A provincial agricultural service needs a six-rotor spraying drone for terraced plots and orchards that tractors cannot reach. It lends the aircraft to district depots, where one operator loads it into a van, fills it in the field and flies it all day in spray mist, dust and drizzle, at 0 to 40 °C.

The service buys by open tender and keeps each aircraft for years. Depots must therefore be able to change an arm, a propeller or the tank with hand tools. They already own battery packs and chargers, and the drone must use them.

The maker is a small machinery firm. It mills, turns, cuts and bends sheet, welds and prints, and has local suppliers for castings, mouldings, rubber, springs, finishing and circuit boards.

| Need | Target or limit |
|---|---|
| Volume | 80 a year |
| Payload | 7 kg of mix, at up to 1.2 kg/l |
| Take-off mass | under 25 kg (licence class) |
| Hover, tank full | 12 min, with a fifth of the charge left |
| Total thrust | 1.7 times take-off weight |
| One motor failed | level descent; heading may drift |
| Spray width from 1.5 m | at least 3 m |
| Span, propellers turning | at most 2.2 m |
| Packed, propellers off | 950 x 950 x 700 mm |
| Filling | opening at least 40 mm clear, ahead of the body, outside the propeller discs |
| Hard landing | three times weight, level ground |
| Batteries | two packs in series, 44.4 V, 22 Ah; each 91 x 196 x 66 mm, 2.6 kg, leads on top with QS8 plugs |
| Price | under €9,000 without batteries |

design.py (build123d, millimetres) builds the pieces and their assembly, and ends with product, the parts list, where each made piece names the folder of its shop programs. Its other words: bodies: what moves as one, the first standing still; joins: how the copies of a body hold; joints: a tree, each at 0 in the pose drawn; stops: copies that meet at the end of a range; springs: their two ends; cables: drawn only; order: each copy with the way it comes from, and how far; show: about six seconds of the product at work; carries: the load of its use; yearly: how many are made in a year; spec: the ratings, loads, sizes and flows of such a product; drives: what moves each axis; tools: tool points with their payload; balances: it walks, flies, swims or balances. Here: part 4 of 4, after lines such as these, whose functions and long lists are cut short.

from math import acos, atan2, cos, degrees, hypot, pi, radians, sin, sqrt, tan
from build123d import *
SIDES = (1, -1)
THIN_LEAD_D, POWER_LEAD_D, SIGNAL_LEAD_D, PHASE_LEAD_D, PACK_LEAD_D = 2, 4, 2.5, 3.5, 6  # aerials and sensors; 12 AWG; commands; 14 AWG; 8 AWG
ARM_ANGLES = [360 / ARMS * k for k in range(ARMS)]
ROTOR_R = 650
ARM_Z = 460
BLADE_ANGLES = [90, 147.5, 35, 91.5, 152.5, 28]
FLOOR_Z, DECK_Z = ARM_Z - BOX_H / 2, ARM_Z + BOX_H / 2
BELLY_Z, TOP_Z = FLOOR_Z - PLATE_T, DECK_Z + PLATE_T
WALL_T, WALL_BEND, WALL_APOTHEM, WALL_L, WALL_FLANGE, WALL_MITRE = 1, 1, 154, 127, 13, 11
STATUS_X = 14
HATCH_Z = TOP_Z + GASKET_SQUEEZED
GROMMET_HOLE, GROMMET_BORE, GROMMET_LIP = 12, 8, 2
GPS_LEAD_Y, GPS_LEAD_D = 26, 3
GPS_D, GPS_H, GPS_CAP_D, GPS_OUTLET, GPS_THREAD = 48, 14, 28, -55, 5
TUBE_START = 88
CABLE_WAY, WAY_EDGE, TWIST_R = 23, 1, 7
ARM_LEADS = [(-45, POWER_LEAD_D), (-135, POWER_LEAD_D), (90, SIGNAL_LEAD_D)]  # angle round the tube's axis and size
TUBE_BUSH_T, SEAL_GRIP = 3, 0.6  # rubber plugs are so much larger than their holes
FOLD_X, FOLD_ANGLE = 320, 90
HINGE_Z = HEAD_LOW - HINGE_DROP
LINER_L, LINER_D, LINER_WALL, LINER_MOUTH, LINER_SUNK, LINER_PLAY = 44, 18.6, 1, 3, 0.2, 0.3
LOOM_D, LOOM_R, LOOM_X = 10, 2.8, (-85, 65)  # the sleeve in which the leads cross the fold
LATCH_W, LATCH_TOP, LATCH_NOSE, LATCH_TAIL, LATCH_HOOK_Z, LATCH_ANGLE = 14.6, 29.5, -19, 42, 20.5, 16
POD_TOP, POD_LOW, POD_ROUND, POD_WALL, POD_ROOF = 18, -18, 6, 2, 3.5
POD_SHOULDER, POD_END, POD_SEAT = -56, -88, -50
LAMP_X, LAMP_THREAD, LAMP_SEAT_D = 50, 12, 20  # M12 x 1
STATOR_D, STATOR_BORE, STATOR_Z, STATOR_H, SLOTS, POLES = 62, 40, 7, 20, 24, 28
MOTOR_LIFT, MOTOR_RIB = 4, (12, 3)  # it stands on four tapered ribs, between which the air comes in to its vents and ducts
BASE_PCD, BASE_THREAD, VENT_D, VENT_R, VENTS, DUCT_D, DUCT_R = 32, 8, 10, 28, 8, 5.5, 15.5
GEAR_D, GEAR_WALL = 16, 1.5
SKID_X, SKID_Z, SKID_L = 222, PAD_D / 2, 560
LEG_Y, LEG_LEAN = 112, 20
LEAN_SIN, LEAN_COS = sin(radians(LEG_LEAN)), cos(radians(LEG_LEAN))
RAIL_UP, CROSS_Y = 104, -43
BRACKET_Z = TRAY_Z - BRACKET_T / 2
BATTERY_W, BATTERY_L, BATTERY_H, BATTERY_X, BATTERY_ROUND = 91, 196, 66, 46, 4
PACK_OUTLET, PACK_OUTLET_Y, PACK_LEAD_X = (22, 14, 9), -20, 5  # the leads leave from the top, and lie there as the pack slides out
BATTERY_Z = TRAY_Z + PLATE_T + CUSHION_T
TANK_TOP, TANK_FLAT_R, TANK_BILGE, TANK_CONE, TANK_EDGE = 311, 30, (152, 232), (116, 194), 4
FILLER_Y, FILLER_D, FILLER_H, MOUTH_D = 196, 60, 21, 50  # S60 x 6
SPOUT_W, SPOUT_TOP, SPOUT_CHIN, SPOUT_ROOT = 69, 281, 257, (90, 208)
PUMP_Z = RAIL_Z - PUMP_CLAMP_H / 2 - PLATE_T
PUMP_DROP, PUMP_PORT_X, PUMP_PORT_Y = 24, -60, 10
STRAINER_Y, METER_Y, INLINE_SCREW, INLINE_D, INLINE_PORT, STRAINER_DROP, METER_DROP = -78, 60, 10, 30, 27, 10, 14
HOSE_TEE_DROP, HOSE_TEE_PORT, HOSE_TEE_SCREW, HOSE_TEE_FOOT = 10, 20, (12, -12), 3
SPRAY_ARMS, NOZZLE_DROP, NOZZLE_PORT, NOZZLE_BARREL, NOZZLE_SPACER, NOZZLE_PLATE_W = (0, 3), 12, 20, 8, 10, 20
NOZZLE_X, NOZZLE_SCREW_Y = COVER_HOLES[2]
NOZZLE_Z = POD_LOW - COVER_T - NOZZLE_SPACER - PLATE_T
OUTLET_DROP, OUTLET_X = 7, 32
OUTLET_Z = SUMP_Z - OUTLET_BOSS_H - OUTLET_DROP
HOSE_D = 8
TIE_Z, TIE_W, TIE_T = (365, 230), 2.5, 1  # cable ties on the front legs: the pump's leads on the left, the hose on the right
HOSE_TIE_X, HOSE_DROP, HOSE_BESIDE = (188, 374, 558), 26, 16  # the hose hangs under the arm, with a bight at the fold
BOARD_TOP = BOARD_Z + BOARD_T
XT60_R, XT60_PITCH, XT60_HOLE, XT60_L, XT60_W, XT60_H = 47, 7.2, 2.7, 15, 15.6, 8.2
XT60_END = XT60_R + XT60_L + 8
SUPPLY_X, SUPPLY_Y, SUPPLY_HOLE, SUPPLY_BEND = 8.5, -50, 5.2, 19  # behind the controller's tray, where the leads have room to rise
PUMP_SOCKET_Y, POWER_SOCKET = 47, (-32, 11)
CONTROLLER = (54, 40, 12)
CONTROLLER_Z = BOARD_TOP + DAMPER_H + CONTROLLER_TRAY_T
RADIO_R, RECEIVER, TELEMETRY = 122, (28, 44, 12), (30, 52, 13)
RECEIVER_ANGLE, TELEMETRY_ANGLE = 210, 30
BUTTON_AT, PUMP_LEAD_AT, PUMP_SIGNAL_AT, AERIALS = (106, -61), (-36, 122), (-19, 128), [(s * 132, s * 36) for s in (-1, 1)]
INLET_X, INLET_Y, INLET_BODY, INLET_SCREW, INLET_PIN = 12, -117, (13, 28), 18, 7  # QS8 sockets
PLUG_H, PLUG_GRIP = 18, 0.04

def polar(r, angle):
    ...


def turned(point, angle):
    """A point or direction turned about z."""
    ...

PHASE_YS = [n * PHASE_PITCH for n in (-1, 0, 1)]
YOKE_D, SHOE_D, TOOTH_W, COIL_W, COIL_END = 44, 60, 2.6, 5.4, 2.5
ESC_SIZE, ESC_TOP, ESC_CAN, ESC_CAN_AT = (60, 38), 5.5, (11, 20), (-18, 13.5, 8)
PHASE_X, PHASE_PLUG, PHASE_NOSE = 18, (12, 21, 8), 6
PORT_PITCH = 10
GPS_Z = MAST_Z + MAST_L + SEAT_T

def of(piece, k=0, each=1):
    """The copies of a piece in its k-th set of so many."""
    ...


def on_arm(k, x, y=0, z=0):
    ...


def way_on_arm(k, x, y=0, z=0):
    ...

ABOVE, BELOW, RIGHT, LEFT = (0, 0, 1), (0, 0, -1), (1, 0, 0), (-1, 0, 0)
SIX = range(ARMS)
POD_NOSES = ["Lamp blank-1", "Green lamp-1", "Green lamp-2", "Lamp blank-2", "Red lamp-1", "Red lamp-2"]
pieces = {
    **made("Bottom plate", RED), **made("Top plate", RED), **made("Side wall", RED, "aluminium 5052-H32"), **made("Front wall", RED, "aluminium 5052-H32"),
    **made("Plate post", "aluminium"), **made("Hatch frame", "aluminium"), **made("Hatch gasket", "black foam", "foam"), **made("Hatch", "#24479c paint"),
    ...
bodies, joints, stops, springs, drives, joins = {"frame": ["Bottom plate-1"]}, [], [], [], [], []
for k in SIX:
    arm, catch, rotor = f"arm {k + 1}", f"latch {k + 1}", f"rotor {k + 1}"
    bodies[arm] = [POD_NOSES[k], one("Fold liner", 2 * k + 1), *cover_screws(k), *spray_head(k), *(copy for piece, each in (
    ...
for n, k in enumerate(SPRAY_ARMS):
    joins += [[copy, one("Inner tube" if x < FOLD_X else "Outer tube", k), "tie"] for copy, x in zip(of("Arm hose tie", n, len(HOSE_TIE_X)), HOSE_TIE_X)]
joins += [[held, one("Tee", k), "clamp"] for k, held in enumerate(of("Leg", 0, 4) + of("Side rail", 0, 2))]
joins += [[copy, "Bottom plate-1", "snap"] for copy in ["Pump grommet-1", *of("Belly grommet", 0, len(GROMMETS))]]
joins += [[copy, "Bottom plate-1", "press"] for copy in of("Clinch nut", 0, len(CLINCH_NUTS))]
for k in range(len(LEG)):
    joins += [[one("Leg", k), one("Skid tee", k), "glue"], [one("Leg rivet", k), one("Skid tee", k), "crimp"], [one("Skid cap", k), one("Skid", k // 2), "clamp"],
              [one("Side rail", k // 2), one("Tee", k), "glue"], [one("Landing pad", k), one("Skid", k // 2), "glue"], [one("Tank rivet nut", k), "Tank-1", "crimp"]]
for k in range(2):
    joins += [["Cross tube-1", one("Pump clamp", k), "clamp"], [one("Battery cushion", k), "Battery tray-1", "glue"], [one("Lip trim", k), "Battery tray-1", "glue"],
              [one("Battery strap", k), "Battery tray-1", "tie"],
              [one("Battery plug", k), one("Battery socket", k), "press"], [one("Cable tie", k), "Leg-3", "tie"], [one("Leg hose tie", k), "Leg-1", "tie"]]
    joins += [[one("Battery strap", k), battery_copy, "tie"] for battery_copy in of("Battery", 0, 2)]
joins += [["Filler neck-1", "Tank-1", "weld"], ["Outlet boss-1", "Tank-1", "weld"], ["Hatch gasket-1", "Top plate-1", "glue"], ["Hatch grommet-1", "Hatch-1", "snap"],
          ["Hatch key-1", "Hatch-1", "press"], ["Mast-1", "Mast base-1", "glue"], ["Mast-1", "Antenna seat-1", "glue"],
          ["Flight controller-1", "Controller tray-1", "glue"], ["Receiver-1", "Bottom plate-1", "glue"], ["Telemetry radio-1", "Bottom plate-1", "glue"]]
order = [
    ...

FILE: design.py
    {"put": of("Cable tie", 0, 2) + of("Leg hose tie", 0, 2) + of("Arm hose tie", 0, len(SPRAY_ARMS) * len(HOSE_TIE_X)), "in_place": "tied"},
]


def cable(d, finish, *points):
    """Points are (place, direction) on the frame, or (body, place, direction)."""
    return {"d": d, "finish": finish, "through": [[p[0] if len(p) == 3 else "frame", list(p[-2]), list(p[-1])] for p in points]}


def loom(k, y=0, z=0):
    """Across the fold, through both liners."""
    arm = f"arm {k + 1}"
    return [(body, on_arm(k, FOLD_X + x, y, z), way_on_arm(k, 1)) for body, x in (("frame", LOOM_X[0]), ("frame", -LINER_MOUTH), (arm, LINER_MOUTH), (arm, LOOM_X[1]))]


def twist(k, body, x0, x1, turns, start):
    """From the loom's end at x0, opening out along the tube to x1; every point looks outward along the arm."""
    def ease(t):
        return t * t * (3 - 2 * t)

    def at(t):
        return Vector(x0 + (x1 - x0) * t, *polar(LOOM_R + (TWIST_R - LOOM_R) * ease(min(1, 3 * t)), start + 360 * turns * ease(t)))

    steps = [n / (6 * turns) for n in range(1, 6 * turns + 1)]
    return [(body, on_arm(k, *at(t)), way_on_arm(k, *((at(t + 0.001) - at(t - 0.001)) / (x1 - x0)).normalized())) for t in steps]


def through_arm(k, start):
    """Through the tube's bush, and along both tubes in a loose twist that gives the 43 mm which the fold takes up; start: its angle round the tube's axis."""
    return [(on_arm(k, TUBE_START, *polar(TWIST_R, start)), way_on_arm(k, 1)), *reversed(twist(k, "frame", FOLD_X + LOOM_X[0], TUBE_START + TUBE_BUSH_T, 2, start)),
            *loom(k, *polar(LOOM_R, start)), *twist(k, f"arm {k + 1}", FOLD_X + LOOM_X[1], ROTOR_R + POD_SEAT, 3, start)]


def in_pod(k, x, y, z, way):
    return f"arm {k + 1}", on_arm(k, ROTOR_R + x, y, z), way_on_arm(k, *way)


def by_leg(z, x, y, side=-1):
    """Beside the left or the right front leg, going down."""
    return (x + side * (SKID_X - (z - SKID_Z) * LEAN_SIN / LEAN_COS), LEG_Y + y, z), (side * LEAN_SIN, 0, -LEAN_COS)


def to_pump(at, x):
    """Through the belly, down the leg under its two ties, and under the tank; x: its place in the pair of leads."""
    beside = GEAR_D / 2 + 2
    return [((*at, FLOOR_Z + GROMMET_LIP), BELOW), ((*at, BELLY_Z - 3), BELOW), by_leg(390, x + 12, 18), by_leg(TIE_Z[0], x, beside), by_leg(BRACKET_Z, x, 24), by_leg(TIE_Z[1], x, beside),
            (by_leg(200, x + 14, beside + 2)[0], (0.4, -0.1, -0.9)), ((-95, 85, 150 + x), (0.85, -0.4, -0.3)), ((40, 30, 135 + x), (0.9, -0.4, -0.1)), ((68 + x, 8, 112), BELOW), ((PUMP_PORT_X + 94, 0, HOSE_Z - x), LEFT)]


def to_stator(k, y):
    """From the plug in a loop, which lets the cover down far enough to unplug it, and up through the seal and the motor's base."""
    x, z, r, roof = 0.5, PAD_Z + PHASE_PLUG[2] / 2, 3 * PHASE_LEAD_D, POD_TOP - POD_ROOF
    return [in_pod(k, PHASE_X - PHASE_PLUG[0], y, z, LEFT), in_pod(k, x, y, z, LEFT), in_pod(k, x - r, y, z + r, ABOVE), in_pod(k, x, y, z + 2 * r, RIGHT),
            in_pod(k, (x + VENT_R - r) / 2, y, (z + r + roof) / 2, (0.6, 0, -0.8)), in_pod(k, VENT_R - r, y, roof - r, RIGHT),
            in_pod(k, VENT_R, y, roof, ABOVE), in_pod(k, VENT_R, y, POD_TOP + MOTOR_LIFT + STATOR_Z - COIL_END - 0.5, ABOVE)]

def to_nozzle(k):
    """From the tee, under the belly and the arm, with a bight under the hinge."""
    arm, along = f"arm {k + 1}", way_on_arm(k, 1)
    root, knuckle, neck = (on_arm(k, x, 0, -HOSE_DROP) for x in HOSE_TIE_X)
    return [(on_arm(k, HOSE_TEE_PORT, 0, HOSE_TEE_Z - ARM_Z), along), (root, along), (on_arm(k, FOLD_X - 50, 0, HINGE_Z - 18), way_on_arm(k, 1, 0, -0.3)),
            (arm, knuckle, way_on_arm(k, 1, 0, 0.1)), (arm, neck, along), in_pod(k, NOZZLE_X - NOZZLE_PORT, 0, NOZZLE_Z - NOZZLE_DROP, RIGHT)]


def aerial(angle, size, at, tip, way):
    """A radio's whisker, which leaves the metal box through the belly."""
    return cable(THIN_LEAD_D, BLACK_WIRE, ((*turned((RADIO_R + 8, -size[1] / 2), angle), FLOOR_Z + 10), (*polar(1, angle - 90), 0)), ((*at, FLOOR_Z), BELOW), (tip, way))


#   44.4 V, 79 A in hover at 25 kg and 200 A for five seconds, which the controllers' limits cap: two 6S packs, by 8 AWG leads through the battery sockets,
#           which a link puts in series, to the varnished distribution board. Each branch has its own fuse there, so no one fault stops all rotors
#    5 V, 1 A: the board's step-down converter, behind a 2 A fuse, to the flight controller, which feeds antenna, radios, button and status lamp
#   12 V, 0.1 A: each speed controller's lamp output
# Motors 1 to 6: 40 A fuse and XT60 on the board, two 12 AWG leads through the arm (33 A peak), potted 60 A controller in the pod, sealed plug and three 14 AWG leads
#   to the stator (22 A, 33 A peak); command and telemetry by one signal cable from the flight controller. They have no brakes or encoders
# Pump: XT30 on the board behind a 3 A fuse, 0.6 A, own driver; command from the flight controller. The flow meter takes 5 V from the driver,
#   and its pulses go back by the command cable: they give the dose and tell of an empty tank
# Stop: the arming button's input and the radio's cut-off end all commands, and the controllers stop without one; a pulled battery plug isolates everything
RED_WIRE, BLACK_WIRE, SIGNAL, HOSE = "red rubber", "black rubber", "grey rubber", "clear"
AHEAD, ASTERN = (0, 1, 0), (0, -1, 0)
PORT_Z, PORT_X, PORT_Y = CONTROLLER_Z + CONTROLLER[2] / 2, CONTROLLER[0] / 2 - 3.5, CONTROLLER[1] / 2 - 3.5
PAD_Z, LUG_Z, HOSE_Z, LOOP_Z = POD_LOW + ESC_TOP, FLOOR_Z + 13, PUMP_Z - PUMP_DROP, PORT_Z + 4
HOSE_TEE_Z, STRAINER_Z, METER_Z, PACK_LEAD_Z = BELLY_Z - HOSE_TEE_DROP, PUMP_Z - STRAINER_DROP, PUMP_Z - METER_DROP, BATTERY_Z + BATTERY_H + PACK_OUTLET[2] / 2
ARM_PORTS = [((PORT_X, 0), RIGHT), *[((s * 2 * PORT_PITCH, PORT_Y), AHEAD) for s in SIDES], ((-PORT_X, 0), LEFT), *[((-s * 2 * PORT_PITCH, -PORT_Y), ASTERN) for s in SIDES]]
cables = []
for k in SIX:
    for s, finish, (start, d) in zip(SIDES, (RED_WIRE, BLACK_WIRE), ARM_LEADS):
        y = s * XT60_PITCH / 2
        cables += [cable(d, finish, (on_arm(k, XT60_END, y, BOARD_TOP + XT60_H / 2 - ARM_Z), way_on_arm(k, 1)), *through_arm(k, start), in_pod(k, -18, y, PAD_Z + d / 2, RIGHT))]
    start, d = ARM_LEADS[-1]
    cables += [cable(d, SIGNAL, ((*ARM_PORTS[k][0], PORT_Z), ARM_PORTS[k][1]), *through_arm(k, start), in_pod(k, -12, 0, PAD_Z + d / 2, (1, 0, -0.3)))]
    cables += [cable(LOOM_D, BLACK_WIRE, *loom(k))]  # braided sleeve with shrunk ends; it slides in the liners
    cables += [cable(PHASE_LEAD_D, BLACK_WIRE, *to_stator(k, y)) for y in PHASE_YS]
    if "lamp" in POD_NOSES[k]:
        cables += [cable(1.4, finish, in_pod(k, 24, 15 * s, PAD_Z, ABOVE), in_pod(k, 8, 15 * s, 0, ABOVE), in_pod(k, 18, 15 * s, 8, RIGHT), in_pod(k, LAMP_X - 7, 2 * s, 0, RIGHT))
                   for s, finish in zip(SIDES, (RED_WIRE, BLACK_WIRE))]
for s, finish, other in zip(SIDES, (RED_WIRE, BLACK_WIRE), (BLACK_WIRE, RED_WIRE)):
    for n, colour in zip(SIDES, (other, finish)):
        y, plug = INLET_Y + n * INLET_PIN, BELLY_Z - PLUG_H
        cables += [cable(PACK_LEAD_D, colour, ((s * (BATTERY_X - n * PACK_LEAD_X), PACK_OUTLET_Y - PACK_OUTLET[1] / 2, PACK_LEAD_Z), ASTERN),
                         ((s * (INLET_X + 7 - 2 * n), y + 22, PACK_LEAD_Z), (-0.35 * s, -1, 0)), ((s * INLET_X, y, plug), ABOVE))]
    cables += [cable(PACK_LEAD_D, finish, ((s * INLET_X, INLET_Y - INLET_PIN, LUG_Z + 7), (0, 1, 0.4)), ((s * INLET_X, INLET_Y + 17, LUG_Z + 12), AHEAD),
                     ((s * SUPPLY_X, SUPPLY_Y - SUPPLY_BEND, BOARD_TOP + SUPPLY_BEND), AHEAD), ((s * SUPPLY_X, SUPPLY_Y, BOARD_TOP), BELOW))]
cables += [
    cable(PACK_LEAD_D, BLACK_WIRE, *[((s * (INLET_X - 4), INLET_Y + INLET_PIN, LUG_Z), LEFT) for s in SIDES]),  # the link between the packs
    cable(2.5, RED_WIRE, ((*POWER_SOCKET, BOARD_TOP + 6), ABOVE), ((-PORT_X, PORT_PITCH, PORT_Z), RIGHT)),  # 5 V and pack voltage
    cable(GPS_LEAD_D, BLACK_WIRE, ((*polar(GPS_D / 2 - 2, GPS_OUTLET), GPS_Z), BELOW), ((5, -2, GPS_Z - 45), BELOW), ((0, 6, GPS_Z - 70), BELOW),
          ((0, GPS_LEAD_Y, HATCH_Z + 7), BELOW), ((0, GPS_LEAD_Y, HATCH_Z - 2), BELOW), ((0, GPS_LEAD_Y + 11, PORT_Z), AHEAD),
          ((25, 58, LOOP_Z), RIGHT), ((62, 0, LOOP_Z), ASTERN), ((22, -52, LOOP_Z), LEFT), ((0, -30, PORT_Z), AHEAD), ((0, -PORT_Y, PORT_Z), AHEAD)),  # its loop lets the hatch lift off
    cable(2, SIGNAL, ((PORT_X, PORT_PITCH, PORT_Z), RIGHT), ((50, 14, PORT_Z), (1, 0.2, 0)),
          ((*polar(RADIO_R - TELEMETRY[0] / 2 + 3.5, TELEMETRY_ANGLE), FLOOR_Z + TELEMETRY[2] / 2), (*polar(1, TELEMETRY_ANGLE), 0))),
    cable(2, SIGNAL, ((-PORT_X, -PORT_PITCH, PORT_Z), LEFT), ((-50, -14, PORT_Z), (-1, -0.2, 0)),
          ((*polar(RADIO_R - RECEIVER[0] / 2 + 3.5, RECEIVER_ANGLE), FLOOR_Z + RECEIVER[2] / 2), (*polar(1, RECEIVER_ANGLE), 0))),
    cable(2, SIGNAL, ((PORT_X, -PORT_PITCH, PORT_Z), RIGHT), ((50, -14, PORT_Z), (1, -0.2, 0)), ((90, -50, PORT_Z), (0.8, -0.6, 0)), ((*BUTTON_AT, BELLY_Z + 14), BELOW)),
    cable(2, SIGNAL, ((PORT_PITCH, PORT_Y, PORT_Z), AHEAD), ((STATUS_X, WALL_APOTHEM - 10, ARM_Z), AHEAD)),
    aerial(RECEIVER_ANGLE, RECEIVER, AERIALS[0], (-195, -68, 398), (-0.85, -0.4, -0.3)),
    aerial(TELEMETRY_ANGLE, TELEMETRY, AERIALS[1], (*AERIALS[1], BELLY_Z - 35), BELOW),
    cable(POWER_LEAD_D, BLACK_WIRE, ((0, PUMP_SOCKET_Y, BOARD_TOP + 10), (0, 1, 0.6)), ((-20, 100, ARM_Z + 2), (-0.55, 0.85, 0)), *to_pump(PUMP_LEAD_AT, -1)),  # supply
    cable(THIN_LEAD_D, SIGNAL, ((-PORT_PITCH, PORT_Y, PORT_Z), AHEAD), ((-10, 104, ARM_Z + 4), (-0.2, 0.9, -0.1)), *to_pump(PUMP_SIGNAL_AT, 2)),  # command
    cable(THIN_LEAD_D, SIGNAL, ((0, METER_Y - INLINE_D / 2, METER_Z), ASTERN), ((30, 28, METER_Z - 4), (1, -0.2, -0.1)), ((48, 17, HOSE_Z + 2), ASTERN), ((PUMP_PORT_X + 94, 8, HOSE_Z), LEFT)),
    cable(HOSE_D, HOSE, ((OUTLET_X, 0, OUTLET_Z), RIGHT), ((OUTLET_X + 36, CROSS_Y + 5, OUTLET_Z + 3), ASTERN), ((OUTLET_X + 31, STRAINER_Y + 4, STRAINER_Z + 17), (-0.5, -0.5, -0.7)),
          ((INLINE_PORT, STRAINER_Y, STRAINER_Z), LEFT)),
    cable(HOSE_D, HOSE, ((-INLINE_PORT, STRAINER_Y, STRAINER_Z), LEFT), ((PUMP_PORT_X, STRAINER_Y, STRAINER_Z - 4), (-1, 0, -0.1)),
          ((PUMP_PORT_X - 32, (STRAINER_Y - PUMP_PORT_Y) / 2, HOSE_Z + 4), (0, 1, -0.1)), ((PUMP_PORT_X, -PUMP_PORT_Y, HOSE_Z), RIGHT)),
    cable(HOSE_D, HOSE, ((PUMP_PORT_X, PUMP_PORT_Y, HOSE_Z), LEFT), ((PUMP_PORT_X - 26, PUMP_PORT_Y + 26, HOSE_Z + 2), (0, 1, 0.1)), ((PUMP_PORT_X, METER_Y + 2, METER_Z - 3), (1, 0, 0.1)),
          ((-INLINE_PORT, METER_Y, METER_Z), RIGHT)),
    cable(HOSE_D, HOSE, ((0, HOSE_TEE_PORT, HOSE_TEE_Z), AHEAD), ((22, 110, HOSE_TEE_Z - 6), (0.4, 0.9, -0.15)), ((66, 139, 405), (0.8, 0, -0.6)), by_leg(TIE_Z[0], 0, HOSE_BESIDE, 1),
          by_leg(BRACKET_Z, 0, 22, 1), by_leg(TIE_Z[1], 0, HOSE_BESIDE, 1), ((140, 110, 175), (-0.55, -0.45, -0.7)), ((70, METER_Y + 6, METER_Z + 10), (-0.85, -0.3, -0.4)),
          ((INLINE_PORT, METER_Y, METER_Z), LEFT)),
    *[cable(HOSE_D, HOSE, *to_nozzle(k)) for k in SPRAY_ARMS],
]


def spun(turns):
    return {f"rotor {k + 1}": 360 * turns * (-1) ** k for k in SIX}


def each_arm(joint, value):
    return {f"{joint} {k + 1}": value for k in SIX}


PARK = 100
PARKED = {f"rotor {k + 1}": PARK - (BLADE_ANGLES[k] - ARM_ANGLES[k]) % 180 for k in SIX}
PAYLOAD, THRUST = 7, 80  # kg: 5.9 l up to the filler, of a mix of 1.2 kg/l at most; newtons that each of the six like arms lifts at most
product = {
    "name": "Hexacopter spraying drone",
    "yearly": 80,
    "pieces": pieces,
    "bodies": bodies,
    "joins": joins,
    "joints": joints,
    "stops": stops,
    "springs": springs,
    "drives": drives,
    "tools": [{"on": "Tank-1", "at": [0, 0, TANK_BILGE[1]], "payload_kg": PAYLOAD}],
    "balances": True,
    "cables": cables,
    "order": order,
    "carries": [{"on": ["Tank-1"], "newtons": 10 * PAYLOAD}],
    "show": [
        {"move": {**each_arm("latch", LATCH_ANGLE), **PARKED}, "seconds": 0.3},
        {"move": each_arm("fold", FOLD_ANGLE), "seconds": 1},
        {"move": each_arm("fold", 0), "seconds": 1},
        {"move": each_arm("latch", 0), "seconds": 0.3},
        {"light": True, "seconds": 0.3},
        {"move": spun(1), "seconds": 1},
        {"move": spun(6), "seconds": 2.5, "steady": True},
    ],
    "spec": {"grams": 17500, "volts": 44.4, "size": [None, None, GPS_Z + GPS_H],
             "loads": [{"on": "Motor base-1", "newtons": THRUST, "way": [0, 0, 1]}],
             "flows": [{"of": "water", "bar": 0, "in": [0, FILLER_Y, SPOUT_TOP + FILLER_H / 2], "out": [OUTLET_X - 2, 0, OUTLET_Z], "bore": 3}]},
}
